We rent flying cameras to film crews and site inspectors. We need an FPV quadcopter with 7-inch propellers and a camera that sees at night. Hirers crash these machines every week. We would take 3,000 a year and pay up to €400 each, without battery.

It flies on our six-cell packs (22.2 V, up to 0.85 kg), held by our own 20 mm straps. Each rotor should give 22 N of thrust for at least 4 seconds, to pull out of a dive. For longer climbs we need one and a half times the flying weight, for as long as the climb lasts. We fly on dry nights, in air up to 35 °C.

Without battery it should weigh no more than 650 g. Our cases have a bay of 450 x 450 mm, 60 mm deep; it must lie in there with its propellers on and the video antenna unscrewed.

The pilot sets the camera by hand, anywhere from level to 45° up. People push the battery plug home with up to 50 N, and nothing may give way. When a crash breaks whatever carries a rotor, our technician must change it in the field with hand tools, without soldering and without disturbing the electronics.

It has to take the spares on our shelves: flight boards with holes on a 30.5 mm square, motors with four M3 screws on a 19 mm circle, propellers with a 5 mm bore, 19 mm cameras with M2 side screws, XT60 battery plugs and SMA video antennas.

The maker is a small machining and electronics shop. It can't work carbon-fibre sheet, and it prints no flexible plastics.

# The design

I start with the weight. I budget 530 g for the aircraft; with the largest battery, and allowing for some growth, it takes off at about 1.44 kg, or 14 N. Four rotors at 22 N give 88 N, six times that. At full thrust the battery then presses on its seat with 0.85 kg x 88 N / 1.44 kg = 52 N, and I design for 55 N. The long climb needs 21 N in all.

**Discs, body and case**

The camera sets the body's width: 19 mm of camera, a 2.5 mm web on each side and 5 mm of metal outside each web make 34 mm. The propellers are 177.8 mm across. With the motors on a 220 mm square, neighbouring discs are 42.2 mm apart, so at blade height the body runs between them with about 4 mm to spare on each side. Over the discs the aircraft measures 398 mm.

The alternative is to spread the front motors until the blades leave the picture. The lens sits level with the front motor axes, and the discs begin about 37° to each side of straight ahead. To clear a 100° view, the motors would have to stand at least 272 mm apart, which makes 450 mm over the discs. That leaves no room at all in the case, so I keep the square. Blades then show in any picture wider than about 74°; whether film crews can use that must be asked of the buyer.

The body is a stack of flat plates on turned posts. The price decides this: a shell machined from solid would cost far more machine time than routed sheet. The plates are phenolic laminate, half the density of aluminium and an insulator under the boards. The bottom and mid plates are 3 mm thick and the top plate 2.5 mm. Only pieces that must be stiff or hold threads are aluminium.

**An arm that can be changed**

One X-shaped plate would be the cheapest way to carry four motors, but one broken corner would mean stripping the aircraft. I use four separate arms, clamped between the bottom and mid plates by two M3 screws each. The heads of the screws that hold the boards hang below the mid plate, and each arm has an open 6.5 mm slot there. With its two screws out and its motor unplugged, the arm slides outward and the boards stay put.

Thrust bends the arm over about 112 mm: 22 N x 112 mm = 2.5 N m. A solid 6 mm phenolic arm, 14 mm wide at the root and 11 mm at the neck, would lift about 6.5 mm at the motor. Aluminium 7075 is ten times as stiff, so I can afford to pocket it from below. A 1.2 mm skin stays on top, with side walls and a zigzag of 1.2 mm ribs under it. At the root that leaves a second moment of about 153 mm⁴ and a stress near 57 MPa. The motor rises about 1 mm, plus whatever the plates give. An arm weighs about 30 g.

**Five seconds of thrust**

At 21,500 rpm the motor gives 0.27 N m, which is 608 W. An ideal 177.8 mm disc needs about 433 W for 22 N in air at 35 °C, so the propeller must turn 71% of the shaft power into thrust. That is a lot for a small propeller, and a thrust stand must confirm it.

The winding is 1,300 rpm/V, or 7.3 mN m per ampere, so 0.27 N m takes 37 A. The speed needs 16.5 V and the winding's resistance about 3 V more. That leaves 2.7 V of the 22.2 V for the pack's sag, which must be measured at full thrust. There is no gearing. The magnets run 0.2 mm from the stator, inside a steel ring with a 1.3 mm wall. Two 6 x 12 x 4 mm bearings carry the shaft. The propeller's pull reaches the lower one through an M3 screw, a washer and an O-ring, and with that screw out the bell lifts off by hand.

The speed controller can't carry four times 37 A for long. Its firmware must hold each motor to 37 A for 5 s, then to 12.5 A. That still gives 0.09 N m, a third of the torque and so about 7 N a rotor: 29 N in all, twice the weight. I estimate about 100 °C on the board after a full burst in moving air. The 50 A total in still air would overheat it, so the body stays open to the wind.

The propellers are polycarbonate. At 12,000 a year plus spares, a mould for each hand pays. The shop makes both circuit boards; stator, magnets, bearings, a low-light camera, transmitter, receiver, antennas and connectors are bought.

**Boards, battery, nose and tail**

The two boards stand on the 30.5 mm square with rubber grommets. Their lock nuts end 22 mm above the mid plate, so the short posts are 23 mm. The battery lies on top on a 2 mm rubber pad. Raised screw heads at the four short posts would end only 0.35 mm below it. A crash can squeeze the rubber by that much and press a steel head into a lithium cell, which may then catch fire. The four screws there are therefore countersunk, flush with the plate and 2 mm below the battery. Their countersinks leave 0.7 mm of straight hole in the 2.5 mm laminate, so their hold is to be tested. The raised heads at nose and tail lie clear of a centred pack up to 170 mm long. The strap goes round the top plate at its waist, between the lock nuts, which leave 24 mm.

Two milled cages hold the camera by its M2 screws. Wave washers give the friction that keeps its angle. The lens meets a plate only at 59° down and 92° up, and the camera's lead has slack for that.

At the tail, a nylon mount carries the XT60 socket in a sloping face, with the antenna jack below it. It is pressed over two 32 mm posts and trapped between the plates, so neither plugging in nor pulling out can lift it off. Printed nylon doesn't stretch, so one lug of the receiver's antenna has a slit for the lead. The transmitter sits on a shelf in the rear bay, with the receiver under it.

Each motor's three leads run under a stuck-down cover to a plug above the arm's root. Two heavy battery leads run forward over the transmitter, clipped into the capacitor's saddle.

**Order of assembly**

Arms and mid plate go onto the bottom plate first, then the motors and lead covers. The speed controller and flight controller follow, then the receiver, tail, and shelf with transmitter. The camera in its cages and the top plate close the body. Propellers go on last, after the electrical test.

**Against the brief**

- Thrust of 22 N: to be tested. The current is allowed for 5 s against the 4 s asked. If the propeller falls short of 71%, motor and speed controller must grow.
- Long climb: 29 N against 21 N by calculation; the board's heat at 35 °C is to be tested in flight.
- Mass: the parts add up to about 588 g. That is 11% over my budget and 62 g inside 650 g, but the model's boards are bare: not shown until their components are added and the aircraft is weighed.
- Case: met, at 398 x 398 mm and 45 mm high.
- Camera from level to 45°: the travel is met; its grip in a hard landing is to be tested.
- Sight at night: rests on the bought low-light camera; to be tested.
- Straps of 20 mm: met; the waist is 29 mm long and the lock nuts leave 24 mm.
- Battery plug: 50 N puts 25 N on each socket screw and about 11 MPa in the rear posts. The printed panel is to be tested.
- Battery of 0.85 kg: to be tested. Hinged at the posts, the top plate would sag 1.9 mm. Running on to its end screws it should sag less than half of that, but it has only 1.0 mm above the lock nuts.
- Arm change: met; two screws and a plug for an arm with its motor, no soldering. A bare arm also takes the four motor screws and fresh tape under the lead cover, and spare motors need their plugs fitted beforehand.
- Spares: met on all six interfaces: 30.5 mm square, 19 mm motor circle, 4.98 mm propeller seat, 19 mm between the camera webs, XT60 socket, SMA jack.
- Price: not costed; parts and shop time must be added up against the €400 before release. Flat routed plates and moulded propellers serve it.
- Weekly crashes: not shown; the arm is sized for thrust, and its crash load must be worked out.

There are weak spots that stay open. The lens stands 11 mm ahead of the cages and takes a nose-first crash into a pole or branch; a guard must reach past it. The 0.2 mm air gap forgives no dent in a bell: it must grow, or the buyer must agree to lose motors. The boards are open, so rain is out. There is no fuse, which could drop the aircraft from the sky, and no switch: pulling the battery plug isolates it. The buyer must still be asked about the missing fuse.

design.py (build123d, millimetres) builds the pieces and their assembly, and ends with product, the parts list, where each made piece names the folder of its shop programs. Its other words: bodies: what moves as one, the first standing still; joins: how the copies of a body hold; joints: a tree, each at 0 in the pose drawn; holds_by: the pair that keeps a setting, or hand, or load; stops: copies that meet at the end of a range; cables: drawn only; order: each copy with the way it comes from, and how far; show: about six seconds of the product at work; in_place: wound, tied or threaded where it sits; carries: the load of its use; yearly: how many are made in a year; spec: the ratings, loads, sizes and flows of such a product; turn: leaves its place by turning; drives: what moves each axis; tools: tool points with their payload; balances: it walks, flies, swims or balances; tolerances: datums, sizes and fits that matter, by piece. Part 1 of 2:

FILE: design.py
"""7-inch FPV quadcopter with a low-light camera, as sold without a battery. The nose points to +x, the left side to +y."""

import math

from build123d import *


# ---------------------------------------------------------------- Frame
MOTOR_XY = 110                      # true X, 311 across the diagonal
MOTOR_U = MOTOR_XY * math.sqrt(2)   # along an arm, from the centre
BUTTON_HEAD = 1.65                  # it stands on the M3 heads under the bottom plate
BOTTOM_T, ARM_T, MID_T, TOP_T, PAD_T, SHELF_T = 3, 6, 3, 2.5, 2, 1.5
POST_D, POST_L = 5, 23
POST_THREAD, POST_DRILL = 7, 9.5
POST_COLLAR, POST_WAIST = 4, 4.2    # the four short posts are waisted
BOTTOM_Z = BUTTON_HEAD
ARM_Z = BOTTOM_Z + BOTTOM_T
MID_Z = ARM_Z + ARM_T
DECK_Z = MID_Z + MID_T
TOP_Z = DECK_Z + POST_L
PAD_Z = TOP_Z + TOP_T
BAY_H = TOP_Z - ARM_Z               # rear posts and camera cages
M3_HOLE, M2_HOLE, M3_CORE = 3.2, 2.2, 2.5
M3_SINK = 6.72                      # an ISO 10642 head lies flush in it
CORNER_R = 1.3                      # a little over the router bit's radius
POST_X, POST_Y, REAR_POST_X = 48.5, 12.5, -106.5
CLAMP_XY = 23.5                     # each arm's screw into its press nut
PRESS_NUT_HOLE, PRESS_NUT_SEAT, PRESS_NUT_H = 4.2, 6.6, 1.5
STACK = 30.5                        # standard pattern of flight stacks
STACK_HEAD_HOLE = 6.5               # a stack screw's head passes the bottom plate, and lies in an open slot of the arm
SHELF_X, SHELF_L, SHELF_W, STANDOFF_L = -78, 38, 37, 7
SHELF_Z = ARM_Z + STANDOFF_L
TIE_X, TIE_W, TIE_T, TIE_HEAD = -80, 2.5, 0.9, (4.5, 4.5, 3.6)
CAGE_X, CAGE_Y, CAGE_FOOT_X = 89.5, 14.5, (87.5, 94)
QUADRANTS = [(1, 1), (1, -1), (-1, -1), (-1, 1)]    # front left, front right, rear right, rear left

# Left halves of the outlines, from the nose to the tail
BOTTOM_EDGE = [(95, 9), (98, 12), (98, 17.5), (84, 17.5), (80, 15), (53, 15), (27, 33), (22, 32.5), (11, 21.5),
               (-11, 21.5), (-22, 32.5), (-27, 33), (-50, 18.5), (-66, 18.5), (-70, 15), (-86, 15), (-90, 18.5), (-108, 18.5), (-113, 13)]
BOTTOM_NOSE_WINDOW = [(90.5, 7), (82, 8.5)]
BOTTOM_VENT_X, BOTTOM_VENT_L, BOTTOM_VENT_W, BOTTOM_VENT_PITCH = 67.5, 19, 4, 7.5
BOTTOM_TAIL_WINDOW = [(-91, 8), (-104, 5)]
CENTRE_HOLE = 12
MID_EDGE = [(47, 5), (52.5, 9), (52.5, 14.5), (25.5, 30), (21.5, 29.5), (13.5, 21.5)]
TOP_EDGE = [(86, 8), (93, 12), (93, 17), (49, 17), (44, 21), (17.5, 21), (14.5, 18.5),
            (-14.5, 18.5), (-17.5, 21), (-44, 21), (-49, 17), (-107, 17), (-110.5, 14), (-110.5, 9), (-108, 6.5)]
TOP_POCKETS = [(53.5, 79, 55, 81.5), (-96, -58.5, -101, -55)]      # from and to of the middle pocket, and of those beside it
TOP_POCKET_W, TOP_POCKET_Y, TOP_POCKET_POINT, TOP_POCKET_DEPTH = 4.6, 7.4, 4.5, 1
PAD_EDGE = [(48, 8.5), (45, 10.5), (45, 14.5), (48, 17), (43.5, 21), (17.5, 21), (14, 17.5)]
PAD_SLOT = [(17, 7.5), (21, 10.5), (42, 10.5), (38, 14.7), (20, 14.7), (16, 11.7)]
PAD_EYE_X, PAD_EYE_L, PAD_EYE_W, PAD_R = 31.5, 26, 5, 0.8

# The arm: its root in the frame's x and y, its blade along (u) and across (w) from the motor's axis
ARM_ROOT = [(36.5, 24.5), (52, 15), (52, 9), (46, 7), (28, 9), (16, 6.5), (0.1, 13), (0.1, 21.5), (13.7, 21.5)]    # inner edge
ARM_BLADE = [(-19, 5.5), (-10.5, 11), (22.5, 11), (22.5, 8), (19, 0.8), (16.8, 0.3), (8.5, -11), (-10.5, -11), (-19, -5.5)]
ARM_SHAFT_HOLE = 10                 # the shaft's screw and washer come out through it
ARM_R = 1.7                         # a little over the end mill's radius
ARM_SKIN, ARM_RIB = 1.2, 1.2        # over and between the pockets
TRUSS_U, TRUSS_BAYS, TRUSS_WALLS = (-119, -12), 11, (3, 1.4)      # a zigzag of ribs against twist; the side walls thin from root to motor
ARM_ROOT_POCKETS = [[(28.5, 11), (44, 9.2), (44, 17.5), (37, 21.5), (28.5, 18)], [(1.8, 14.1), (6, 12.4), (13.4, 19.8), (1.8, 19.8)], [(15.6, 8.2), (26.5, 10.6), (26.5, 19.1)]]
ARM_TIP_POCKET = [(10.5, 9.5), (21.5, 9.5), (10.5, -5.5)]
COVER_U, COVER_L, COVER_W, COVER_H, COVER_WALL, COVER_BEVEL = 69.5, 45, 9.2, 4.2, 0.8, 1
COVER_SEAM_Z, COVER_SEAM = 1.5, 0.25
COVER_SLIT = 2.4                    # along its floor, so that it goes over leads that have their plug

# Camera cage, in x and height above the bottom plate
CAGE_T, CAGE_WEB, CAGE_BEVEL = 5, 2.5, 0.5
CAGE_EDGE = [(84, 0), (97.5, 0), (101.5, 18.5), (92.5, BAY_H), (85, BAY_H), (85, 25.5), (88.3, 19.5), (88.3, 12.5), (84, 8)]
CAGE_WINDOW = [(90.3, 5), (95.6, 5), (98.7, 18), (92.2, 28), (91.7, 15)]
CAGE_BOSS, CAGE_HOLLOW_R = (6, 25), 5      # between these heights the web stands in as far as the camera's side
CAGE_SLOT_AT, CAGE_SLOT_L, CAGE_SLOT_W = (93.8, 10.3), 5.5, 2.6
CAGE_THREAD, CAGE_DRILL = 6.3, 8

# ---------------------------------------------------------------- Camera
CAMERA_W = 19                       # the micro camera standard, with M2 side screws and an M12 lens
CAMERA_X, CAMERA_Z, CAMERA_TILT = 94.5, 21, 9
CAMERA_BACK, CAMERA_FRONT, CAMERA_NECK, LENS_END, LENS_D = -9, 1.8, 4.5, 18, 15
WAVE_WASHER_D, WAVE_WASHER_T = 5, 0.5       # DIN 137 M2, pressed flat
CAMERA_THREAD = 3.5                 # in brass inserts
TILT_DOWN, TILT_UP = -59, 92       # the lens meets the plates; it is flown between 0 and 45

# ---------------------------------------------------------------- Motor 2807, heights from the arm
MOTOR_PCD = 19                      # 4 x M3, the standard of 28 mm motors
FOOT_H, FOOT_W, BASE_HUB_D = 4, 5.8, 15.6
BASE_D = MOTOR_PCD + FOOT_W
TUBE_D, TUBE_TOP, LAND_D = 14, 15.4, 10.6
BEARING_BORE, BEARING_D, BEARING_W, RING_D = 6, 12, 4, 7.8      # MR126ZZ
BALL_CIRCLE, BALL_D = 9, 1.6
BEARING_SEAT = 11.986               # the middle of 12 N7
PRELOAD_BAND = 0.03                 # plus or minus, on the faces of land and shaft that set the O-ring's squeeze
BEARING_Z = (2.8, TUBE_TOP - BEARING_W)
STATOR_D, STATOR_H, STATOR_Z, SLOTS = 28, 7, 6.3, 12
YOKE_R, TOOTH_W, SHOE_R, SHOE_ANGLE = 8.4, 2, 13.1, 23
COIL_R, COIL_W, COIL_END = (8.8, 12.8), (4.3, 6.2), 1.4
POLES, MAGNET_T, MAGNET_ANGLE, AIR_GAP, GLUE = 14, 1.1, 20, 0.2, 0.04
BELL_D = 33.2
RING_BORE = STATOR_D + 2 * (AIR_GAP + MAGNET_T)     # the ring's wall carries the magnets' flux below the steel's knee
RING_Z, RING_TOP = 5.6, 14.3
SPIGOT_Z, SPIGOT_BORE = STATOR_Z + STATOR_H, 28.8
COMB_W, COMB_H = 1.35, 1.5          # teeth on the spigot, one between each two magnets
COMB_Z = SPIGOT_Z - COMB_H
PUTTY_ANGLE, PUTTY_T = 20, 0.6      # balancing putty under the magnets; its place and amount differ from bell to bell
COLLAR_D, CAP_Z, RIM_R, RIM_TOP, SEAT_Z, SEAT_D = 7.4, 16, 14.8, 16.3, 20, 11.5
SPOKES, SPOKE_W, WINDOW_R = 6, 2.2, (7, 14.3)
SHAFT_D, SHAFT_Z, SHAFT_TOP, SHAFT_THREAD_Z = 5, 2, 34.5, 25    # M5 propeller seat; the thread passes the nut's nylon insert
SHAFT_PRESS, SHAFT_PLAY = 0.025, 0.02
JOURNAL_PLAY = 0.012                # 5.985 to 5.991: the bell lifts off by hand, and the O-ring preloads the bearings
SHAFT_TAP, SHAFT_DRILL = 6, 8
WASHER_D, WASHER_T = 9, 0.8
EDGE = 0.3                          # lead-in chamfers

# ---------------------------------------------------------------- Propeller 7 x 3.5 x 3
PROP_D, PROP_PITCH, BLADES = 177.8, 88.9, 3
HUB_D, HUB_H, HUB_BORE, HUB_BEVEL, DRAFT = 13.6, 7, 5.03, 0.7, 0.6      # the bore is reamed
BLADE_LAND = 0.55                   # the edges are blunt
# The sections' centres lie on one line, so that spin pulls a blade without bending it; the root swells into the hub
# radius, leading edge, trailing edge, height of the trailing edge, thickness
BLADE = [(3, 4, -4, 0.6, 5.2), (6.6, 5.3, -5.3, 0.55, 5), (7.8, 5.4, -5.4, 0.6, 3.9), (9.5, 5.9, -5.7, 0.1, 3.4), (12.5, 6.8, -6.3, -0.6, 3), (17, 7.9, -7.2, -1.3, 2.7),
         (23, 8.6, -8.1, -1.6, 2.5), (30, 8.7, -8.6, -1.3, 2.3), (38, 8.3, -8.5, -0.3, 2), (46, 7.7, -8.1, 0.6, 1.75), (54, 7, -7.5, 1.4, 1.6), (62, 6.3, -6.8, 2, 1.45),
         (70, 5.5, -6.1, 2.5, 1.35), (77, 4.7, -5.5, 2.9, 1.25), (82, 4, -5.1, 3.1, 1.15), (86, 2.6, -4.9, 3.4, 1.1), (PROP_D / 2 - 0.15, -2.1, -4.7, 3.6, 1)]
BLADE_RISE = {3: 0.2, 6.6: 0.6, 7.8: 1.9, 9.5: 3.5, 12.5: 5.4, 17: 7.1, 23: 8, 30: 7.8}      # near the hub a blade is flatter than its pitch
BLADE_HOLLOW = 0.025                # of the chord
PROP_ANGLES = [23, -21, -40, 31]
NUT_AF, NUT_FLANGE, NUT_H = 8, 11.8, 7.1

# ---------------------------------------------------------------- Stack
BOARD_T, BOARD_HOLE = 1.6, 4
ESC_L, ESC_W, ESC_TAB_X, ESC_TAB_W, FC_W = 45, 46, -30, 24, 37
PHASE_PITCH, PHASE_Y, PHASE_PAD, PHASE_HOLE = 5.8, 20.8, 3.4, 2.2
BATTERY_PAD, BATTERY_PAD_W, BATTERY_HOLE, CAP_LEAD, CAP_LEAD_HOLE = (-26, 8), 6.4, 4.4, (-27.5, 2.5), 1
GROMMET_D, GROMMET_THIN, GROMMET_THICK, SPACER_D, SPACER_L, M3_NUT_H = 6, 1.2, 2, 5, 6, 2.4
GROMMET_H = GROMMET_THIN + BOARD_T + GROMMET_THICK
GROMMET_Z = DECK_Z + M3_NUT_H
ESC_Z = GROMMET_Z + GROMMET_THIN
SPACER_Z = GROMMET_Z + GROMMET_H
FC_Z = SPACER_Z + SPACER_L + GROMMET_THICK
LOCK_NUT_Z = SPACER_Z + SPACER_L + GROMMET_H
CAP_D, CAP_L, CAP_X, CAP_HEIGHT = 10, 20, -32, 29.5
CAP_LEAD_D, CAP_SLEEVE_D = 0.8, 1.5
SADDLE_X, SADDLE_L, SADDLE_W, SADDLE_WEB = -40.5, 11, 13, 1.2       # the capacitor is tied into a saddle on the mid plate
SADDLE_LEADS, SADDLE_MOUTH = (4.3, 6.5), 3.9      # the battery leads clip into its sides
SADDLE_SCREW_X, SADDLE_PILOT, SADDLE_DRILL, SADDLE_HOLE = 3.2, 1.7, 7.5, 2.4
SADDLE_AXIS = CAP_HEIGHT - DECK_Z
SOCKET_H, SOCKET_Y = 2.9, 5.5       # JST SH sockets; the two at the rear stand side by side
SOCKET_BACK, SIGNAL_PLUG_L = 0.7, 2     # a socket's mouth lies behind the board's edge, and its plug stands out of it
FC_ABOVE, FC_BELOW, ESC_ABOVE = FC_Z + BOARD_T + SOCKET_H / 2, FC_Z - SOCKET_H / 2, ESC_Z + BOARD_T + SOCKET_H / 2
VTX_L, VTX_W, VTX_H, SINK_H = 34, 20, 4.8, 3.4
VTX_Z = SHELF_Z + SHELF_T
SINK_FLOOR, SINK_SCREWS = 1.2, (VTX_L / 2 - 3.2, VTX_W / 2 - 2.2)
MMCX_D, MMCX_DEPTH, MMCX_L = 2.4, 2.5, 4                        # the transmitter's coaxial socket and its plug
RECEIVER_AT, RECEIVER_SIZE = (-77, -5), (17, 11, 3.5)
UFL_X, UFL_Z, UFL_D, UFL_H = -6.3, 1.4, 2, 1.2                  # its U.FL antenna socket, on the bare end of its board

# ---------------------------------------------------------------- Tail: across (y), up the slope (t) and out of it (n), from the XT60's centre
TAIL_X, TAIL_Z, TAIL_LEAN = -118.3, 35, 43
TAIL = Plane((TAIL_X, 0, TAIL_Z), x_dir=(0, -1, 0), z_dir=(-math.cos(math.radians(TAIL_LEAN)), 0, math.sin(math.radians(TAIL_LEAN))))
TAIL_Y, TAIL_WALL, TAIL_BEVEL, PANEL_T, PANEL_HALF = 16.2, 3.2, 0.5, 2, 6
RAIL_N, WEB_N, WEB_END = -2.7, -5.5, -24.5
SLEEVE_BORE, SKIRT_H, SKIRT_X, SKIRT_T = 5.4, 11.7, -121, 1
CRUSH_RIBS, CRUSH_W, CRUSH_BORE = 3, 1, 4.9      # ribs in each sleeve, which its post crushes
XT_W, XT_H, XT_PINS, XT_SCREWS, XT_PROUD, XT_FLANGE_T, XT_LUG = 15.8, 8.3, 7.2, 20.5, 1.5, 3.5, 5    # XT60E-M, with brass nuts in its flange
XT_BACK = -12.5
SMA_T, SMA_D, SMA_HOLE, SMA_SCREWS, SMA_FLANGE_T, SMA_BACK = -16, 6.35, 6.5, 12.2, 2, -14            # SMA jack, 1/4-36
TUBE_AT, TUBE_OD, TUBE_ID, TUBE_L, TUBE_LEAN = (11.6, -12), 8.6, 5.6, 9, 18                           # empty sockets for a second pair of antennas
GRIP_N, GRIP_L, GRIP_D, STEM_D, ANTENNA_TOP, DOME_D, DOME_L = -3.3, 8, 12.4, 4.2, 166, 17.5, 13
LUG_X, LUG_SIZE, LUG_T, LUG_BORE = -139.5, 9.6, 4.2, 6.6
LUG_Z = ARM_Z + LUG_SIZE / 2
LUG_SLIT = 1.6                      # the T antenna's lead passes under the left lug, which doesn't stretch in nylon
DIPOLE_ROOT, DIPOLE_COLLAR = TAIL_Y + 3, 7.2       # its rubber collars are squeezed in the lugs, and swell at both faces
DIPOLE_HALF, DIPOLE_TIP, DIPOLE_SWEEP, DIPOLE_RISE = 69, 15, 5.5, 5

# ---------------------------------------------------------------- Leads and plugs
LEAD_D, LEAD_PITCH, BATTERY_LEAD_D, BATTERY_CORE_D, SIGNAL_D = 2.2, 2.35, 4.4, 2.4, 0.8      # 18, 12 and 28 AWG silicone wire
LEAD_Z, LEAD_START = COVER_H / 2, 11.5
SLEEVE_U, SLEEVE_L = -20.5, 14
PLUG_W, PLUG_T, PLUG_HALF, PLUG_CAP, PLUG_PITCH = 12, 5.2, 5.5, 6, 3.5  # MR30
PLUG_BEAD, PLUG_NECK = 1.3, 0.3     # a bead at each end; the shroud between them is thinner
# centre, heading, droop and roll of each motor plug, as they hang in their leads
PLUGS = [((39, 28.5, 21), 56, 17, 20), ((35.5, -35, 22), -53, 27, 25), ((-41, -30, 20.5), -118, 23, 30), ((-34.5, 30.5, 21.5), 127, 14, -50)]
TAIL_LOOPS = {0: ((19, 11, 25), 0.2), -1: ((17.5, 5.5, 24), 0.3)}       # where the two inner tails pass behind a stack screw, and their slant
RIBBON_Y = 7.9                      # the signal wires pass between the capacitor and the posts
VIDEO_PLUG_AT, VIDEO_PLUG = (-69, 8.5, 28), (8, 6, 3.5)

BELOW = (Align.CENTER, Align.CENTER, Align.MAX)
ABOVE = (Align.CENTER, Align.CENTER, Align.MIN)


def both_sides(half):
    """A closed outline from its left half."""
    return half + [(x, -y) for x, y in reversed(half)]


def four_ways(quarter):
    """A closed outline from its front left quarter."""
    return both_sides(quarter + [(-x, y) for x, y in reversed(quarter)])


def corners(x, y):
    return [(sx * x, sy * y) for sx, sy in QUADRANTS]


def pair(x, y):
    return [(x, y), (x, -y)]


def outline(points, radius=0.0):
    """A polygon with its corners rounded."""
    area = sum(a[0] * b[1] - a[1] * b[0] for a, b in zip(points, points[1:] + points[:1]))
    with BuildSketch() as shape:
        Polygon(*(points if area > 0 else points[::-1]), align=None)
        if radius:
            fillet(shape.vertices(), radius)
    return shape.sketch


def section(points):
    """Half a section (radius, height), to revolve about Z."""
    return Plane.XZ * outline(points)


def on_arm(x, y):
    """From the frame's x and y to along and across the front left arm, measured from its motor."""
    return (x + y) / math.sqrt(2) - MOTOR_U, (y - x) / math.sqrt(2)


def on_slope(t, n):
    """From the tail's slope to the frame's x and z."""
    point = TAIL.from_local_coords((0, t, n))
    return point.X, point.Z


STACK_HOLES = corners(STACK / 2, STACK / 2)
CLAMP_HOLES = corners(CLAMP_XY, CLAMP_XY)
POST_HOLES = corners(POST_X, POST_Y)
REAR_POST_HOLES = pair(REAR_POST_X, POST_Y)
CAGE_FOOT_HOLES = [p for x in CAGE_FOOT_X for p in pair(x, CAGE_Y)]
TOP_HOLES = pair(CAGE_X, CAGE_Y) + REAR_POST_HOLES      # the short posts have countersunk holes
SHELF_HOLES = [(SHELF_X + x, y) for x, y in STACK_HOLES]
SADDLE_HOLES = [(SADDLE_X + side * SADDLE_SCREW_X, 0) for side in (1, -1)]
PHASE_PADS = [p for k in range(3) for p in corners(PHASE_PITCH * (k + 0.5), PHASE_Y)]
MOTOR_HOLES = corners(MOTOR_PCD / 8 ** 0.5, MOTOR_PCD / 8 ** 0.5)


# ================================================================ Frame pieces
def make_bottom_plate():
    with BuildPart() as plate:
        with BuildSketch():
            add(outline(both_sides(BOTTOM_EDGE), CORNER_R))
            add(outline(both_sides(BOTTOM_NOSE_WINDOW), CORNER_R), mode=Mode.SUBTRACT)
            add(outline(both_sides(BOTTOM_TAIL_WINDOW), CORNER_R), mode=Mode.SUBTRACT)
            with Locations((BOTTOM_VENT_X, 0)), GridLocations(0, BOTTOM_VENT_PITCH, 1, 3):
                SlotOverall(BOTTOM_VENT_L, BOTTOM_VENT_W, mode=Mode.SUBTRACT)
        extrude(amount=BOTTOM_T)
        Hole(CENTRE_HOLE / 2)
        with Locations(*CLAMP_HOLES, *POST_HOLES, *REAR_POST_HOLES, *CAGE_FOOT_HOLES):
            Hole(M3_HOLE / 2)
        with Locations(*STACK_HOLES):
            Hole(STACK_HEAD_HOLE / 2)
        with Locations(*SHELF_HOLES):
            Hole(M2_HOLE / 2)
    return plate.part


ARM_EDGE = [on_arm(*p) for p in ARM_ROOT] + ARM_BLADE
ARM_HOLES = [on_arm(*CLAMP_HOLES[0]), on_arm(*POST_HOLES[0]), *MOTOR_HOLES]


def truss_node(k):
    """Where two ribs meet, at one side wall and the other in turn."""
    share = k / TRUSS_BAYS
    u, wall = (start + (end - start) * share for start, end in (TRUSS_U, TRUSS_WALLS))
    (root_u, root_w), (neck_u, neck_w) = ARM_EDGE[0], ARM_EDGE[-1]
    tapered = neck_w + (root_w - neck_w) * (u - neck_u) / (root_u - neck_u)
    return (u, -neck_w - wall + ARM_RIB / 2) if k % 2 else (u, tapered + wall - ARM_RIB / 2)


def arm_pockets():
    with BuildSketch() as pockets:
        for k in range(TRUSS_BAYS - 1):
            with BuildSketch(mode=Mode.PRIVATE) as bay:
                add(outline([truss_node(k + step) for step in range(3)]))
                offset(amount=-ARM_RIB / 2)
                fillet(bay.vertices(), ARM_R)
            add(bay.sketch)
        for points in ARM_ROOT_POCKETS:
            add(outline([on_arm(*p) for p in points], ARM_R))
        add(outline(ARM_TIP_POCKET, ARM_R))
    return pockets.sketch


def make_arm():
    """Front left and rear right, about its motor's axis. With its two screws out it slides from between the plates."""
    with BuildPart() as arm:
        with BuildSketch() as shape:
            add(outline(ARM_EDGE))
            with Locations(on_arm(*STACK_HOLES[0])):
                Rectangle(STACK, STACK_HEAD_HOLE, align=(Align.MAX, Align.CENTER), mode=Mode.SUBTRACT)
            fillet([v for v in shape.vertices() if math.dist((v.X, v.Y), on_arm(*STACK_HOLES[0])) > STACK_HEAD_HOLE * 0.6], ARM_R)
            with Locations(on_arm(*STACK_HOLES[0])):
                Circle(STACK_HEAD_HOLE / 2, mode=Mode.SUBTRACT)
        extrude(amount=ARM_T)
        extrude(arm_pockets(), ARM_T - ARM_SKIN, mode=Mode.SUBTRACT)
        with Locations(*ARM_HOLES):
            Hole(M3_HOLE / 2)
        Hole(ARM_SHAFT_HOLE / 2)
    return arm.part


def make_mirrored_arm():
    other = make_arm()
    with BuildPart() as arm:
        add(other)
        mirror(about=Plane.XZ, mode=Mode.REPLACE)
    return arm.part


def make_mid_plate():
    with BuildPart() as plate:
        extrude(outline(four_ways(MID_EDGE), CORNER_R), MID_T)
        Hole(CENTRE_HOLE / 2)
        with Locations(*POST_HOLES, *STACK_HOLES):
            Hole(M3_HOLE / 2)
        with Locations(*SADDLE_HOLES):
            Hole(SADDLE_HOLE / 2)
        with Locations(*((x, y, MID_T) for x, y in CLAMP_HOLES)):       # the press nuts lie flush
            CounterBoreHole(PRESS_NUT_HOLE / 2, PRESS_NUT_SEAT / 2, PRESS_NUT_H)
    return plate.part


def pointed(length, width, point):
    """A slot with pointed ends, about the origin."""
    end, side = length / 2, width / 2
    return [(end, 0), (end - point, side), (point - end, side), (-end, 0), (point - end, -side), (end - point, -side)]


def make_top_plate():
    inner, outer = TOP_POCKET_Y, TOP_POCKET_Y + TOP_POCKET_W
    with BuildPart() as plate:
        extrude(outline(both_sides(TOP_EDGE), CORNER_R), TOP_T)
        with BuildSketch(Plane.XY.offset(TOP_T)):
            for start, end, side_start, side_end in TOP_POCKETS:
                with Locations(((start + end) / 2, 0)):
                    add(outline(pointed(end - start, TOP_POCKET_W, TOP_POCKET_POINT), 1))
                for side in (1, -1):
                    add(outline([(side_start - 1, side * inner), (side_end + 1, side * inner),
                                 (side_end - TOP_POCKET_POINT, side * outer), (side_start + TOP_POCKET_POINT, side * outer)], 1))
        extrude(amount=-TOP_POCKET_DEPTH, mode=Mode.SUBTRACT)
        with Locations(*TOP_HOLES):
            Hole(M3_HOLE / 2)
        with Locations(*((x, y, TOP_T) for x, y in POST_HOLES)):        # no head stands up under the battery
            CounterSinkHole(M3_HOLE / 2, M3_SINK / 2, counter_sink_angle=90)
    return plate.part


def pad_slots():
    long_slot, eye = PAD_SLOT + [(-x, y) for x, y in reversed(PAD_SLOT)], pointed(PAD_EYE_L, PAD_EYE_W, PAD_EYE_W * 0.7)
    return [slot for side in (1, -1) for slot in ([(x, side * y) for x, y in long_slot], [(x + side * PAD_EYE_X, y) for x, y in eye])]


def make_battery_pad():
    """Self-adhesive rubber; the fine grain comes with the sheet"""
    with BuildPart() as pad:
        with BuildSketch():
            add(outline(four_ways(PAD_EDGE), PAD_R))
            for slot in pad_slots():
                add(outline(slot, PAD_R), mode=Mode.SUBTRACT)
        extrude(amount=PAD_T)
    return pad.part


def make_shelf():
    with BuildPart() as shelf:
        with BuildSketch():
            RectangleRounded(SHELF_L, SHELF_W, 3)
            with Locations(*pair(TIE_X - SHELF_X, VTX_W / 2 + TIE_T / 2)):
                SlotOverall(TIE_W + 3, 2, mode=Mode.SUBTRACT)
        extrude(amount=SHELF_T)
        with Locations(*STACK_HOLES):
            Hole(M2_HOLE / 2)
    return shelf.part


def post_waist():
    """Radius and height, from one collar to the other."""
    ramp = POST_D - POST_WAIST
    return [(POST_D / 2, POST_COLLAR), (POST_WAIST / 2, POST_COLLAR + ramp), (POST_WAIST / 2, POST_L - POST_COLLAR - ramp), (POST_D / 2, POST_L - POST_COLLAR)]


def post(length, waist=None):
    with BuildPart() as bar:
        Cylinder(POST_D / 2, length, align=ABOVE)
        chamfer(bar.edges().filter_by(GeomType.CIRCLE), EDGE)
        if waist:
            revolve(section(waist), Axis.Z, mode=Mode.SUBTRACT)
        with Locations(Plane.XY.offset(length), Plane.YX):
            Hole(3 / 2, POST_THREAD)
            Hole(M3_CORE / 2, POST_DRILL)
    return bar.part


def make_post():
    return post(POST_L, post_waist())


def make_rear_post():
    return post(BAY_H)


def cage_outline():
    with BuildSketch() as shape:
        add(outline(CAGE_EDGE))
        corner = [shape.vertices().sort_by_distance((*point, 0))[0] for point in CAGE_EDGE]
        fillet(corner[6:8], CAGE_HOLLOW_R)
        fillet([shape.vertices().sort_by_distance(v.center())[0] for v in corner[:6] + corner[8:]], 1)
    return shape.sketch


def make_left_cage():
    """In the frame's x; y is the height above the bottom plate, z = 0 the outer face, and the web lies toward +z."""
    with BuildPart() as cage:
        extrude(cage_outline(), CAGE_T + CAGE_WEB)
        with BuildSketch(Plane.XY.offset(CAGE_T)), Locations((CAMERA_X, sum(CAGE_BOSS) / 2)):
            Rectangle(BAY_H, 2 * BAY_H)
            Rectangle(BAY_H, CAGE_BOSS[1] - CAGE_BOSS[0], mode=Mode.SUBTRACT)
        extrude(amount=CAGE_WEB, mode=Mode.SUBTRACT)
        extrude(outline(CAGE_WINDOW, CORNER_R), CAGE_T, mode=Mode.SUBTRACT)
        chamfer(cage.faces().sort_by(Axis.Z)[0].edges(), CAGE_BEVEL)
        with BuildSketch():
            with Locations((CAMERA_X, CAMERA_Z - ARM_Z)):
                Circle(M2_HOLE / 2)
            with Locations(CAGE_SLOT_AT):
                SlotOverall(CAGE_SLOT_L, CAGE_SLOT_W, rotation=90)
        extrude(amount=CAGE_T + CAGE_WEB, mode=Mode.SUBTRACT)
        with Locations(Plane((CAGE_X, BAY_H, CAGE_T / 2), z_dir=(0, 1, 0)), *(Plane((x, 0, CAGE_T / 2), z_dir=(0, -1, 0)) for x in CAGE_FOOT_X)):
            Hole(3 / 2, CAGE_THREAD)
            Hole(M3_CORE / 2, CAGE_DRILL)
    return cage.part


def make_right_cage():
    left = make_left_cage()
    with BuildPart() as cage:
        add(left)
        mirror(about=Plane.XY, mode=Mode.REPLACE)
    return cage.part


def cover_section():
    def side(inset):
        half, top, bevel = COVER_W / 2 - inset, COVER_H - inset, COVER_BEVEL - inset * 0.9
        return [(COVER_SLIT / 2, inset), (half, inset), (half, top - bevel), (half - bevel, top)]

    outer = side(0)
    outer[2:2] = [(COVER_W / 2, COVER_SEAM_Z - COVER_SEAM), (COVER_W / 2 - COVER_SEAM, COVER_SEAM_Z), (COVER_W / 2, COVER_SEAM_Z + COVER_SEAM)]
    right = outer[::-1] + side(COVER_WALL)
    return right + [(-y, z) for y, z in reversed(right)]


def make_wire_cover():
    with BuildPart() as cover:
        with BuildSketch(Plane.YZ):
            add(outline(cover_section()))
        extrude(amount=COVER_L)
    return cover.part


def xt60_shape(grow=0.0):
    """The XT60's keyed outline: square at the plus pole, rounded at the minus pole."""
    with BuildSketch() as shape:
        Rectangle(XT_W + 2 * grow, XT_H + 2 * grow)
        fillet(shape.vertices().group_by(Axis.X)[-1], 3.4 + grow)
        fillet(shape.vertices().group_by(Axis.X)[0], 0.9 + grow)
    return shape.sketch


def make_tail_mount():
    """In the frame's coordinates."""
    lug, nick = LUG_SIZE / 2, LUG_SIZE * 0.27
    lug_top, sleeve_r = LUG_Z + lug, TAIL_Y - POST_Y
    rail_x, rail_z = on_slope(-PANEL_HALF, RAIL_N)
    foot_x = rail_x - (rail_z - lug_top) * math.tan(math.radians(TAIL_LEAN))
    flank = [(REAR_POST_X + 6, ARM_Z), (REAR_POST_X + 6, TOP_Z), (on_slope(PANEL_HALF, -PANEL_T)[0], TOP_Z), on_slope(PANEL_HALF, -PANEL_T), on_slope(PANEL_HALF, 0),
             on_slope(-PANEL_HALF, 0), (rail_x, rail_z), (foot_x, lug_top), (LUG_X - lug + nick, lug_top), (LUG_X - lug, lug_top - nick),
             (LUG_X - lug, ARM_Z + nick), (LUG_X - lug + nick, ARM_Z)]
    with BuildPart() as profile:
        extrude(Plane.XZ * outline(flank), TAIL_Y, both=True)
        chamfer([edge for edge in profile.edges().filter_by(Axis.Y, reverse=True) if edge.center().X < on_slope(PANEL_HALF, -PANEL_T)[0] and edge.center().Z > ARM_Z + 0.1], TAIL_BEVEL)
    with BuildPart() as mount:
        # Side walls, which end in the sleeves for the rear posts
        with BuildSketch(Plane.XY.offset(ARM_Z)):
            for side in (1, -1):
                add(outline([(LUG_X - 6, side * TAIL_Y), (REAR_POST_X, side * TAIL_Y), (REAR_POST_X, side * (TAIL_Y - TAIL_WALL)), (LUG_X + lug, side * (TAIL_Y - TAIL_WALL)),
                             (LUG_X + lug, side * (TAIL_Y - LUG_T)), (LUG_X - 6, side * (TAIL_Y - LUG_T))]))
            with Locations(*REAR_POST_HOLES):
                Circle(sleeve_r)
        extrude(amount=BAY_H + 5)
        add(profile.part, mode=Mode.INTERSECT)
        with BuildSketch(Plane.XY.offset(ARM_Z)):       # the skirt
            for side in (1, -1):
                add(outline([(SKIRT_X - 2, side * (TAIL_Y - 0.5)), (SKIRT_X, side * (TAIL_Y + SKIRT_T)), (REAR_POST_X, side * (TAIL_Y + SKIRT_T)), (REAR_POST_X, side * (TAIL_Y - 0.5))]))
            with Locations(*REAR_POST_HOLES):
                Circle(sleeve_r + SKIRT_T)
        extrude(amount=SKIRT_H)
        # The socket's panel with its lip, the step, and the web for the antenna's jack
        extrude(TAIL * outline([(1 - TAIL_Y, -PANEL_HALF), (TAIL_Y - 1, -PANEL_HALF), (TAIL_Y - 1, PANEL_HALF), (13, PANEL_HALF), (10, PANEL_HALF + 1.2),
                                (-10, PANEL_HALF + 1.2), (-13, PANEL_HALF), (1 - TAIL_Y, PANEL_HALF)]), -PANEL_T)
        step = XT_H / 2 + 0.3
        web = [(-PANEL_HALF, -1), (-step, -1), (-step, WEB_N - PANEL_T), (WEB_END, WEB_N - PANEL_T), (WEB_END, WEB_N), (-PANEL_HALF, WEB_N)]
        extrude(Plane.XZ * outline([on_slope(*p) for p in web]), TAIL_Y - 1, both=True)
        tubes = [TAIL.location * Pos(side * TUBE_AT[0], TUBE_AT[1], RAIL_N - 0.6) * Rot(-TUBE_LEAN, 0, 0) for side in (1, -1)]
        with Locations(*tubes):
            Cylinder(TUBE_OD / 2, TUBE_L, align=BELOW)
            Hole(TUBE_ID / 2, TUBE_L + 0.01)
        # Openings
        extrude(TAIL * xt60_shape(0.2), -PANEL_T, mode=Mode.SUBTRACT)
        with BuildSketch(TAIL.offset(-PANEL_T)):        # the way in for the socket's flange
            SlotOverall(XT_SCREWS + XT_LUG + 0.4, XT_LUG + 0.6)
        extrude(amount=-25, mode=Mode.SUBTRACT)
        with Locations(TAIL), Locations((XT_SCREWS / 2, 0), (-XT_SCREWS / 2, 0)):
            Hole(2.7 / 2, PANEL_T + 0.1)
        with Locations(TAIL.offset(WEB_N)):
            with Locations((0, SMA_T)):
                Hole(SMA_HOLE / 2, PANEL_T + 0.1)
            with Locations((0, SMA_T + SMA_SCREWS / 2), (0, SMA_T - SMA_SCREWS / 2)):
                Hole(2.3 / 2, PANEL_T + 0.1)
        with BuildSketch(Plane.XY.offset(ARM_Z)), Locations(*REAR_POST_HOLES):
            Circle(SLEEVE_BORE / 2)
            with PolarLocations(SLEEVE_BORE / 2, CRUSH_RIBS):
                Rectangle(SLEEVE_BORE / 2, CRUSH_W, mode=Mode.SUBTRACT)
            Circle(CRUSH_BORE / 2)
        extrude(amount=BAY_H, mode=Mode.SUBTRACT)
        with Locations(*((*p, ARM_Z) for p in REAR_POST_HOLES)):        # lead-in
            Cone(SLEEVE_BORE / 2 + EDGE, CRUSH_BORE / 2 - EDGE, 3, align=ABOVE, mode=Mode.SUBTRACT)
        with Locations(Plane((LUG_X, 0, LUG_Z), z_dir=(0, 1, 0))):
            Hole(LUG_BORE / 2)
        with Locations((LUG_X, TAIL_Y, LUG_Z)):
            Box(LUG_SLIT, 3 * LUG_T, LUG_SIZE, align=BELOW, mode=Mode.SUBTRACT)
    return mount.part


SADDLE_NECK = SADDLE_AXIS - CAP_D / 2 - SADDLE_WEB      # the tie passes under this height


def make_capacitor_saddle():
    """It stands on the mid plate, along x"""
    with BuildPart() as saddle:
        with BuildSketch(Plane.YZ):
            add(outline([(SADDLE_W / 2, 0), (SADDLE_W / 2, SADDLE_NECK), (CAP_D / 2, SADDLE_NECK), (CAP_D / 2, SADDLE_AXIS - 3),
                         (-CAP_D / 2, SADDLE_AXIS - 3), (-CAP_D / 2, SADDLE_NECK), (-SADDLE_W / 2, SADDLE_NECK), (-SADDLE_W / 2, 0)]))
            with Locations((0, SADDLE_AXIS)):
                Circle(CAP_D / 2, mode=Mode.SUBTRACT)
            for side in (1, -1):
                with Locations((side * SADDLE_LEADS[0], SADDLE_LEADS[1])):
                    Circle(BATTERY_LEAD_D / 2, mode=Mode.SUBTRACT)
                with Locations((side * SADDLE_W / 2, SADDLE_LEADS[1])):
                    Rectangle(BATTERY_LEAD_D, SADDLE_MOUTH, mode=Mode.SUBTRACT)
        extrude(amount=SADDLE_L / 2, both=True)
        with Locations((0, 0, SADDLE_NECK)):
            Box(TIE_W + 0.5, SADDLE_W, TIE_T + 0.6, align=BELOW, mode=Mode.SUBTRACT)
        with Locations(*(Plane((x - SADDLE_X, y, 0), z_dir=(0, 0, -1)) for x, y in SADDLE_HOLES)):
            Hole(SADDLE_PILOT / 2, SADDLE_DRILL)
    return saddle.part


# ================================================================ Motor
BASE_PROFILE = [(BEARING_SEAT / 2 + EDGE, 0), (BASE_D / 2, 0), (BASE_D / 2, FOOT_H), (BASE_HUB_D / 2, FOOT_H), (BASE_HUB_D / 2, STATOR_Z), (TUBE_D / 2, STATOR_Z),
                (TUBE_D / 2, TUBE_TOP - EDGE), (TUBE_D / 2 - EDGE, TUBE_TOP), (BEARING_SEAT / 2 + EDGE, TUBE_TOP), (BEARING_SEAT / 2, TUBE_TOP - EDGE), (BEARING_SEAT / 2, BEARING_Z[1]),
                (LAND_D / 2, BEARING_Z[1]), (LAND_D / 2, BEARING_Z[0] + BEARING_W), (BEARING_SEAT / 2, BEARING_Z[0] + BEARING_W), (BEARING_SEAT / 2, EDGE)]


def base_cross():
    """The four feet, seen from below."""
    with BuildSketch() as cross:
        Circle(BASE_HUB_D / 2 + 0.2)
        for angle in (45, -45):
            SlotOverall(BASE_D - 0.2, FOOT_W, rotation=angle)
        fillet([v for v in cross.vertices() if abs(math.hypot(v.X, v.Y) - BASE_HUB_D / 2 - 0.2) < 0.01 and abs(v.Y) > 0.1], 1.8)
    return cross.sketch


def make_motor_base():
    with BuildPart() as base:
        revolve(section(BASE_PROFILE), Axis.Z)
        extrude(base_cross(), TUBE_TOP, mode=Mode.INTERSECT)
        with Locations(*MOTOR_HOLES):
            Hole(3 / 2)
    return base.part


CAP_OUTSIDE = [(SEAT_D / 2, SEAT_Z), (SEAT_D / 2 + 0.6, SEAT_Z - 0.6), (RIM_R, RIM_TOP), (BELL_D / 2 - 0.6, RIM_TOP), (BELL_D / 2, RIM_TOP - 0.6), (BELL_D / 2, RING_TOP)]
CAP_INSIDE = [(SPIGOT_BORE / 2, SPIGOT_Z), (SPIGOT_BORE / 2, RING_TOP + 0.5), (COIL_R[0] + 1, CAP_Z), (SHAFT_D / 2 + EDGE, CAP_Z), (SHAFT_D / 2, CAP_Z + EDGE)]


def cap_windows():
    with BuildSketch() as windows:
        Circle(WINDOW_R[1])
        Circle(WINDOW_R[0], mode=Mode.SUBTRACT)
        with PolarLocations(WINDOW_R[1] / 2, SPOKES):
            Rectangle(WINDOW_R[1] + 1, SPOKE_W, mode=Mode.SUBTRACT)
        fillet(windows.vertices(), CORNER_R)
    return windows.sketch


def cap_comb():
    """The teeth that space the magnets."""
    with BuildSketch() as comb:
        with PolarLocations(SPIGOT_BORE / 2, POLES, 180 / POLES):
            Rectangle(4 * MAGNET_T, COMB_W)
        Circle((RING_BORE - GLUE) / 2, mode=Mode.INTERSECT)
        Circle(SPIGOT_BORE / 2, mode=Mode.SUBTRACT)
    return comb.sketch


def make_bell_cap():
    spigot = (RING_BORE - GLUE) / 2
    with BuildPart() as cap:
        revolve(section([(SHAFT_D / 2, SEAT_Z), *CAP_OUTSIDE, (spigot, RING_TOP), (spigot, SPIGOT_Z), *CAP_INSIDE]), Axis.Z)
        extrude(Plane.XY.offset(COMB_Z) * cap_comb(), COMB_H)
        extrude(cap_windows(), SEAT_Z, mode=Mode.SUBTRACT)
    return cap.part


def make_flux_ring():
    with BuildPart() as ring:
        with BuildSketch(Plane.XY.offset(RING_Z)):
            Circle(BELL_D / 2)
            Circle(RING_BORE / 2, mode=Mode.SUBTRACT)
        extrude(amount=RING_TOP - RING_Z)
        chamfer(ring.edges().filter_by(GeomType.CIRCLE).group_by(Axis.Z)[0].sort_by(SortBy.RADIUS)[-1], EDGE)
    return ring.part


JOURNAL_D, PRESS_D, PROP_SEAT_D = BEARING_BORE - JOURNAL_PLAY, SHAFT_D + SHAFT_PRESS, SHAFT_D - SHAFT_PLAY


def make_shaft():
    with BuildPart() as shaft:
        revolve(section([(0, SHAFT_Z), (JOURNAL_D / 2 - EDGE, SHAFT_Z), (JOURNAL_D / 2, SHAFT_Z + EDGE), (JOURNAL_D / 2, TUBE_TOP), (COLLAR_D / 2, TUBE_TOP), (COLLAR_D / 2, CAP_Z),
                         (PRESS_D / 2, CAP_Z), (PRESS_D / 2, SEAT_Z - EDGE), (PROP_SEAT_D / 2, SEAT_Z), (PROP_SEAT_D / 2, SHAFT_THREAD_Z), (SHAFT_D / 2, SHAFT_THREAD_Z),
                         (SHAFT_D / 2, SHAFT_TOP - 0.6), (SHAFT_D / 2 - 0.6, SHAFT_TOP), (0, SHAFT_TOP)]), Axis.Z)
        with Locations(Plane((0, 0, SHAFT_Z), z_dir=(0, 0, -1))):
            Hole(3 / 2, SHAFT_TAP)
            Hole(M3_CORE / 2, SHAFT_DRILL)
    return shaft.part


def arc_block(inner, outer, angle):
    """Part of a ring, about +x."""
    with BuildSketch() as block:
        Circle(outer)
        Circle(inner, mode=Mode.SUBTRACT)
        add(outline([(0, 0), *pair(2 * outer, 2 * outer * math.tan(math.radians(angle / 2)))]), mode=Mode.INTERSECT)
    return block.sketch


def make_stator_core():
    shoe = arc_block(SHOE_R, STATOR_D / 2, SHOE_ANGLE)
    with BuildPart() as core:
        with BuildSketch(Plane.XY.offset(STATOR_Z)):
            Circle(YOKE_R)
            with PolarLocations(0, SLOTS):
                Rectangle(SHOE_R + 0.3, TOOTH_W, align=(Align.MIN, Align.CENTER))
                add(shoe)
            Circle((TUBE_D + GLUE) / 2, mode=Mode.SUBTRACT)
        extrude(amount=STATOR_H)
    return core.part


def make_winding():
    """Twelve coils, the ring of their cross-overs, and the joint of the three leads."""
    middle, low = STATOR_Z + STATOR_H / 2, STATOR_Z - COIL_END
    with BuildPart() as coil:
        for radius, width in zip(COIL_R, COIL_W):
            with BuildSketch(Plane((radius, 0, middle), x_dir=(0, 1, 0), z_dir=(1, 0, 0))):
                RectangleRounded(width, STATOR_H + 2 * COIL_END, 1.6)
        loft()
        with Locations((0, 0, middle)):
            Box(STATOR_D, TOOTH_W, STATOR_H, mode=Mode.SUBTRACT)
    with BuildPart() as winding:
        with PolarLocations(0, SLOTS):
            add(coil.part)
        revolve(section([(YOKE_R, low + 0.1), (COIL_R[0] + 0.7, low + 0.1), (COIL_R[0] + 0.7, low + 1), (YOKE_R, low + 1)]), Axis.Z)
        with Locations((1 - LEAD_START, 0, low + 0.3)):
            Box(2, 3 * LEAD_PITCH - 0.4, low + 0.3 - LEAD_Z + 1, align=BELOW)
    return winding.part


def make_magnet():
    with BuildPart() as magnet:
        extrude(arc_block(STATOR_D / 2 + AIR_GAP, (RING_BORE - GLUE) / 2, MAGNET_ANGLE), STATOR_H)
    return magnet.part


def make_putty():
    with BuildPart() as putty:
        extrude(Plane.XY.offset(STATOR_Z) * arc_block(RING_BORE / 2 - PUTTY_T, RING_BORE / 2, PUTTY_ANGLE), -PUTTY_T)
    return putty.part


def ring(bore, outside, height, edge=0.0):
    with BuildPart() as part:
        Cylinder(outside / 2, height, align=ABOVE)
        if edge:
            chamfer(part.edges().filter_by(GeomType.CIRCLE), edge)
        Hole(bore / 2)
    return part.part


def make_inner_ring():
    """The balls, running in its groove, hold it along the axis; it slides on the shaft."""
    with BuildPart() as inner:
        add(ring(BEARING_BORE, RING_D, BEARING_W))
        with Locations((0, 0, BEARING_W / 2)):
            Torus(BALL_CIRCLE / 2, BALL_D / 2 + 0.02, mode=Mode.SUBTRACT)
    return inner.part


def make_outer_ring():
    """With its shields, which lie back from the faces; the balls are one ring"""
    with BuildPart() as outer:
        add(ring(RING_D + 0.1, BEARING_D, BEARING_W, 0.15))
        with Locations(Plane.XY, Plane.XY.offset(BEARING_W)):
            Cylinder(LAND_D / 2 - 0.1, 0.4, mode=Mode.SUBTRACT)
        with Locations((0, 0, BEARING_W / 2)):
            Torus(BALL_CIRCLE / 2, BALL_D / 2)
    return outer.part


def make_o_ring():
    with BuildPart() as seal:
        Torus(BEARING_BORE / 2 + 0.5, 0.5)
    return seal.part


# ================================================================ Propeller
def blade_point(row, share, lift=0.0):
    """On a blade's face, that share of the chord behind the leading edge. The sections curve round the axis, but for the two flat ends."""
    radius, lead, trail, height, _ = row
    rise = BLADE_RISE.get(radius, (lead - trail) * PROP_PITCH / (2 * math.pi * radius))
    across, hollow = lead + (trail - lead) * share, 4 * BLADE_HOLLOW * (lead - trail) * share * (1 - share)
    along = radius if row in (BLADE[0], BLADE[-1]) else math.sqrt(radius ** 2 - across ** 2)
    return Vector(along, across, height + rise * (1 - share) + hollow + lift)


def blade_section(row):
    """An aerofoil with a slightly hollow face; its back is highest a third behind the leading edge."""
    stops = [0, 0.15, 0.35, 0.65, 1]
    face = [blade_point(row, share) for share in stops]
    back = [blade_point(row, share, BLADE_LAND + (row[-1] - BLADE_LAND) * full) for share, full in zip(stops, (0.25, 0.82, 1, 0.7, 0))]
    return Wire([Edge.make_spline(face, parameters=stops), Edge.make_line(face[-1], back[-1]),
                 Edge.make_spline(back, parameters=stops), Edge.make_line(back[0], face[0])])


def propeller_blank():
    """Hub and blades, without the bore."""
    top = HUB_D / 2 - (HUB_H - HUB_BEVEL - EDGE) * math.tan(math.radians(DRAFT))
    with BuildPart() as blade:
        add(Solid.make_loft([blade_section(row) for row in BLADE]))
        Cylinder(HUB_D / 2 - HUB_BEVEL, 4 * HUB_H, mode=Mode.SUBTRACT)
    with BuildPart() as blank:
        revolve(section([(0, 0), (HUB_D / 2 - EDGE, 0), (HUB_D / 2, EDGE), (top, HUB_H - HUB_BEVEL), (top - HUB_BEVEL, HUB_H), (0, HUB_H)]), Axis.Z)
        with PolarLocations(0, BLADES):
            add(blade.part)
    return blank.part


def make_ccw_propeller():
    blank = propeller_blank()
    with BuildPart() as propeller:
        add(blank)
        with Locations(Plane.YX):
            CounterSinkHole(HUB_BORE / 2, HUB_BORE / 2 + EDGE, counter_sink_angle=90)
    return propeller.part


def make_cw_propeller():
    other = make_ccw_propeller()
    with BuildPart() as propeller:
        add(other)
        mirror(about=Plane.XZ, mode=Mode.REPLACE)
    return propeller.part


# ================================================================ Boards
def make_speed_controller():
    end, side, tab = ESC_L / 2, ESC_W / 2, ESC_TAB_W / 2
    with BuildPart() as board:
        extrude(outline(both_sides([(end, side), (-end, side), (-end, tab), (ESC_TAB_X, tab)]), 1.5), BOARD_T)
        with Locations(*STACK_HOLES):
            Hole(BOARD_HOLE / 2)
        for places, d in ((PHASE_PADS, PHASE_HOLE), (pair(*BATTERY_PAD), BATTERY_HOLE), (pair(*CAP_LEAD), CAP_LEAD_HOLE)):
            with Locations(*places):
                Hole(d / 2)
    return board.part

def make_flight_controller():
    with BuildPart() as board:
        with BuildSketch():
            RectangleRounded(FC_W, FC_W, 3)
        extrude(amount=BOARD_T)
        with Locations(*STACK_HOLES):
            Hole(BOARD_HOLE / 2)
    return board.part


# ================================================================ Bought parts
def hexagon(across):
    with BuildSketch() as shape:
        RegularPolygon(across / 2, 6, major_radius=False)
    return shape.sketch


def button_screw(d, length):
    """ISO 7380"""
    head, high, key = {2: (3.5, 1.3, 1.3), 2.5: (4.7, 1.4, 1.5), 3: (5.7, BUTTON_HEAD, 2)}[d]
    with BuildPart() as screw:
        with BuildSketch(Plane.XZ):
            with BuildLine():
                Polyline((head * 0.22, high), (0, high), (0, -length), (d * 0.38, -length), (d / 2, d * 0.12 - length), (d / 2, 0), (head / 2, 0), (head / 2, high * 0.15))
                RadiusArc((head / 2, high * 0.15), (head * 0.22, high), -head * 0.55)
            make_face()
        revolve(axis=Axis.Z)
        extrude(Pos(0, 0, high) * hexagon(key), -high * 0.65, mode=Mode.SUBTRACT)
    return screw.part


def cap_screw(d, length):
    """ISO 4762, M2"""
    with BuildPart() as screw:
        Cylinder(3.8 / 2, d, align=ABOVE)
        chamfer(screw.edges().sort_by(Axis.Z)[-1], 0.15)
        Cylinder(d / 2, length, align=BELOW)
        extrude(Pos(0, 0, d) * hexagon(1.5), -1.1, mode=Mode.SUBTRACT)
    return screw.part


def make_countersunk_screw():
    """ISO 10642, M3x8; z = 0 is the top of its head"""
    rim = 5.8 / 2
    with BuildPart() as screw:
        revolve(section([(0, -8), (1.14, -8), (3 / 2, -7.64), (3 / 2, (3 - M3_SINK) / 2), (rim, rim - M3_SINK / 2), (rim, 0), (0, 0)]), Axis.Z)
        extrude(hexagon(2), -1.1, mode=Mode.SUBTRACT)
    return screw.part


def make_saddle_screw():
    """Pan head, 2.2 x 9.5, for plastics."""
    with BuildPart() as screw:
        revolve(section([(0, -9.5), (2.2 / 2, -7.7), (2.2 / 2, 0), (4.2 / 2, 0), (4.2 / 2, 1.8), (0, 1.8)]), Axis.Z)
        fillet(screw.edges().sort_by(Axis.Z)[-1], 0.8)
        with Locations((0, 0, 1.8)):
            Box(2, 0.5, 2, mode=Mode.SUBTRACT)
            Box(0.5, 2, 2, mode=Mode.SUBTRACT)
    return screw.part


def nut(d, across, height, crown=0.0):
    """A hexagon nut; crown is the collar that holds a nylon insert."""
    with BuildPart() as part:
        extrude(hexagon(across), height)
        revolve(section([(0, 0), (across / 2, 0), (across * 0.6, across * 0.07), (across * 0.6, height - across * 0.07), (across / 2, height), (0, height)]), Axis.Z, mode=Mode.INTERSECT)
        if crown:
            Cylinder(across * 0.47, height + crown, align=ABOVE)
            fillet(part.edges().sort_by(Axis.Z)[-1], crown * 0.4)
        Hole(d / 2)
    return part.part


def make_propeller_nut():
    with BuildPart() as part:
        add(nut(SHAFT_D, NUT_AF, NUT_H - 1.3, 1.3))
        revolve(section([(SHAFT_D / 2, 0), (NUT_FLANGE / 2, 0), (NUT_FLANGE / 2, 0.9), (NUT_AF / 2 - 0.2, 1.7), (SHAFT_D / 2, 1.7)]), Axis.Z)
    return part.part


def make_press_nut():
    with BuildPart() as part:
        Cylinder(6.3 / 2, PRESS_NUT_H, align=ABOVE)
        Cylinder(PRESS_NUT_HOLE / 2, 0.9, align=BELOW)
        Hole(3 / 2)
    return part.part


def make_standoff():
    with BuildPart() as part:
        extrude(hexagon(4), STANDOFF_L)
        Hole(2 / 2)
    return part.part


def make_grommet():
    groove = (GROMMET_THIN, GROMMET_THIN + BOARD_T)
    with BuildPart() as part:
        revolve(section([(1.5, 0), (GROMMET_D / 2, 0), (GROMMET_D / 2, groove[0]), (BOARD_HOLE / 2, groove[0]), (BOARD_HOLE / 2, groove[1]),
                         (GROMMET_D / 2, groove[1]), (GROMMET_D / 2, GROMMET_H), (1.5, GROMMET_H)]), Axis.Z)
    return part.part


def along_lead(y, start, end, outside, bore=0.0):
    """A capacitor's lead, or its sleeve: forward from x = start, then bent down to z = end."""
    with BuildPart() as part:
        with BuildLine() as way:
            FilletPolyline((start, y, CAP_HEIGHT), (CAP_LEAD[0], y, CAP_HEIGHT), (CAP_LEAD[0], y, end), radius=2.5)
        with BuildSketch(Plane((start, y, CAP_HEIGHT), z_dir=(1, 0, 0))):
            Circle(outside / 2)
            if bore:
                Circle(bore / 2, mode=Mode.SUBTRACT)
        sweep(path=way.line)
    return part.part


def make_capacitor():
    """In the frame's coordinates, its leads bent down into the speed controller."""
    with BuildPart() as part:
        with Locations(Plane.YZ.offset(CAP_X)), Locations((0, CAP_HEIGHT)):
            Cylinder(CAP_D / 2, CAP_L - 0.4, align=BELOW)
        fillet(part.edges().filter_by(GeomType.CIRCLE), 0.6)
        for _, y in pair(*CAP_LEAD):
            add(along_lead(y, CAP_X - 1, ESC_Z - 1, CAP_LEAD_D))
    return part.part


def make_capacitor_sleeve():
    return along_lead(0, CAP_X, ESC_Z + BOARD_T + 0.3, CAP_SLEEVE_D, CAP_LEAD_D + 0.1)


def make_capacitor_end():
    """The bare end of the can, with its scored vent."""
    with BuildPart() as part:
        with Locations(Plane.YZ.offset(CAP_X - CAP_L + 0.4)), Locations((0, CAP_HEIGHT)):
            Cylinder(CAP_D / 2 - 0.7, 0.4, align=BELOW)
            with Locations((0, 0, -0.4)):
                Box(CAP_D - 2.5, 0.3, 0.3, mode=Mode.SUBTRACT)
                Box(0.3, CAP_D - 2.5, 0.3, mode=Mode.SUBTRACT)
    return part.part


def make_transmitter():
    with BuildPart() as part:
        extrude(outline(corners(VTX_L / 2, VTX_W / 2), 1.5), VTX_H)
        with Locations(Plane((-VTX_L / 2, 0, VTX_H / 2), z_dir=(-1, 0, 0))):
            Hole(MMCX_D / 2, MMCX_DEPTH)
    return part.part


def make_video_coax_plug():
    """MMCX, from the socket's mouth along +z."""
    with BuildPart() as plug:
        revolve(section([(0, -MMCX_DEPTH), (MMCX_D / 2 - EDGE, -MMCX_DEPTH), (MMCX_D / 2, EDGE - MMCX_DEPTH), (MMCX_D / 2, 0), (1.8, 0), (1.8, MMCX_L / 2),
                         (1.3, MMCX_L / 2), (1.3, MMCX_L), (0, MMCX_L)]), Axis.Z)
    return plug.part


def make_receiver():
    with BuildPart() as part:
        add(block(RECEIVER_SIZE, 0.8))
        with Locations((-RECEIVER_SIZE[0] / 2, 0, UFL_Z)):
            Box(4 * (RECEIVER_SIZE[0] / 2 + UFL_X), *RECEIVER_SIZE[1:], align=ABOVE, mode=Mode.SUBTRACT)
        with Locations((UFL_X, 0, UFL_Z)):
            Cylinder(UFL_D / 2, UFL_H, align=ABOVE)
    return part.part


def make_radio_coax_plug():
    """U.FL; its lead leaves toward -x."""
    with BuildPart() as plug:
        with Locations((0, 0, 0.3)):
            Cylinder(UFL_D / 2 + 0.3, UFL_H + 0.5, align=ABOVE)
            Box(UFL_D + 1, 1.6, UFL_H + 0.5, align=(Align.MAX, Align.CENTER, Align.MIN))
        Cylinder(UFL_D / 2, UFL_H, align=ABOVE, mode=Mode.SUBTRACT)
    return plug.part


def make_transmitter_sink():
    with BuildPart() as part:
        extrude(outline(corners(VTX_L / 2 - 1, VTX_W / 2), 1.5), SINK_H)
        with Locations((0, 0, SINK_FLOOR)):
            with GridLocations(0, 2.8, 1, 6):
                Box(VTX_L, 1.6, SINK_H, align=ABOVE, mode=Mode.SUBTRACT)
            with Locations(*corners(*SINK_SCREWS)):
                Box(5, 5, SINK_H, align=ABOVE, mode=Mode.SUBTRACT)
    return part.part


def make_sink_screw():
    """The head of a screw that closes the transmitter."""
    with BuildPart() as head:
        Cylinder(1.6, 1.3, align=ABOVE)
        fillet(head.edges().sort_by(Axis.Z)[-1], 0.6)
        with Locations((0, 0, 1.3)):
            Box(1.8, 0.45, 1.4, mode=Mode.SUBTRACT)
            Box(0.45, 1.8, 1.4, mode=Mode.SUBTRACT)
    return head.part


def make_cable_tie():
    """Round transmitter and shelf; z = 0 is the shelf's underside."""
    high = SHELF_T + VTX_H + SINK_H
    with BuildPart() as tie:
        with BuildSketch(Plane.YZ), Locations((0, high / 2)):
            RectangleRounded(VTX_W + 2 * TIE_T, high + 2 * TIE_T, TIE_T)
            Rectangle(VTX_W, high, mode=Mode.SUBTRACT)
        extrude(amount=TIE_W / 2, both=True)
        with Locations((0, VTX_W / 2 - 4, 0)):
            Box(*TIE_HEAD, align=BELOW)
    return tie.part


def make_capacitor_tie():
    """Round the capacitor and through its saddle; about the capacitor's axis, which runs along x."""
    high = CAP_D + SADDLE_WEB
    with BuildPart() as tie:
        with BuildSketch(Plane.YZ):
            for grow, mode in ((TIE_T, Mode.ADD), (0, Mode.SUBTRACT)):
                with BuildSketch(mode=Mode.PRIVATE) as loop, Locations((0, -SADDLE_WEB / 2)):
                    Rectangle(CAP_D + 2 * grow, high + 2 * grow)
                    fillet(loop.vertices().group_by(Axis.Y)[-1], CAP_D / 2 + grow - 0.05)
                    if grow:
                        fillet(loop.vertices().group_by(Axis.Y)[0], grow)
                add(loop.sketch, mode=mode)
        extrude(amount=TIE_W / 2, both=True)
        with Locations(Plane.ZX.offset(CAP_D / 2)), Locations((0.3 + TIE_HEAD[0] / 2 - CAP_D / 2 - SADDLE_WEB, 0)):
            Box(*TIE_HEAD, align=ABOVE)
    return tie.part


def signal_plug(poles):
    """JST SH, from the socket's mouth along +x; the part inside the socket is left out"""
    with BuildPart() as plug:
        Box(SIGNAL_PLUG_L, poles + 1, SOCKET_H - 0.3, align=(Align.MIN, Align.CENTER, Align.CENTER))
        with Locations(Plane.YZ.offset(SIGNAL_PLUG_L)), GridLocations(1, 0, poles, 1):
            Hole(SIGNAL_D / 2, SIGNAL_PLUG_L / 4)
    return plug.part


def block(size, radius):
    with BuildPart() as part:
        Box(*size, align=ABOVE)
        fillet(part.edges().filter_by(Axis.X), radius)
    return part.part
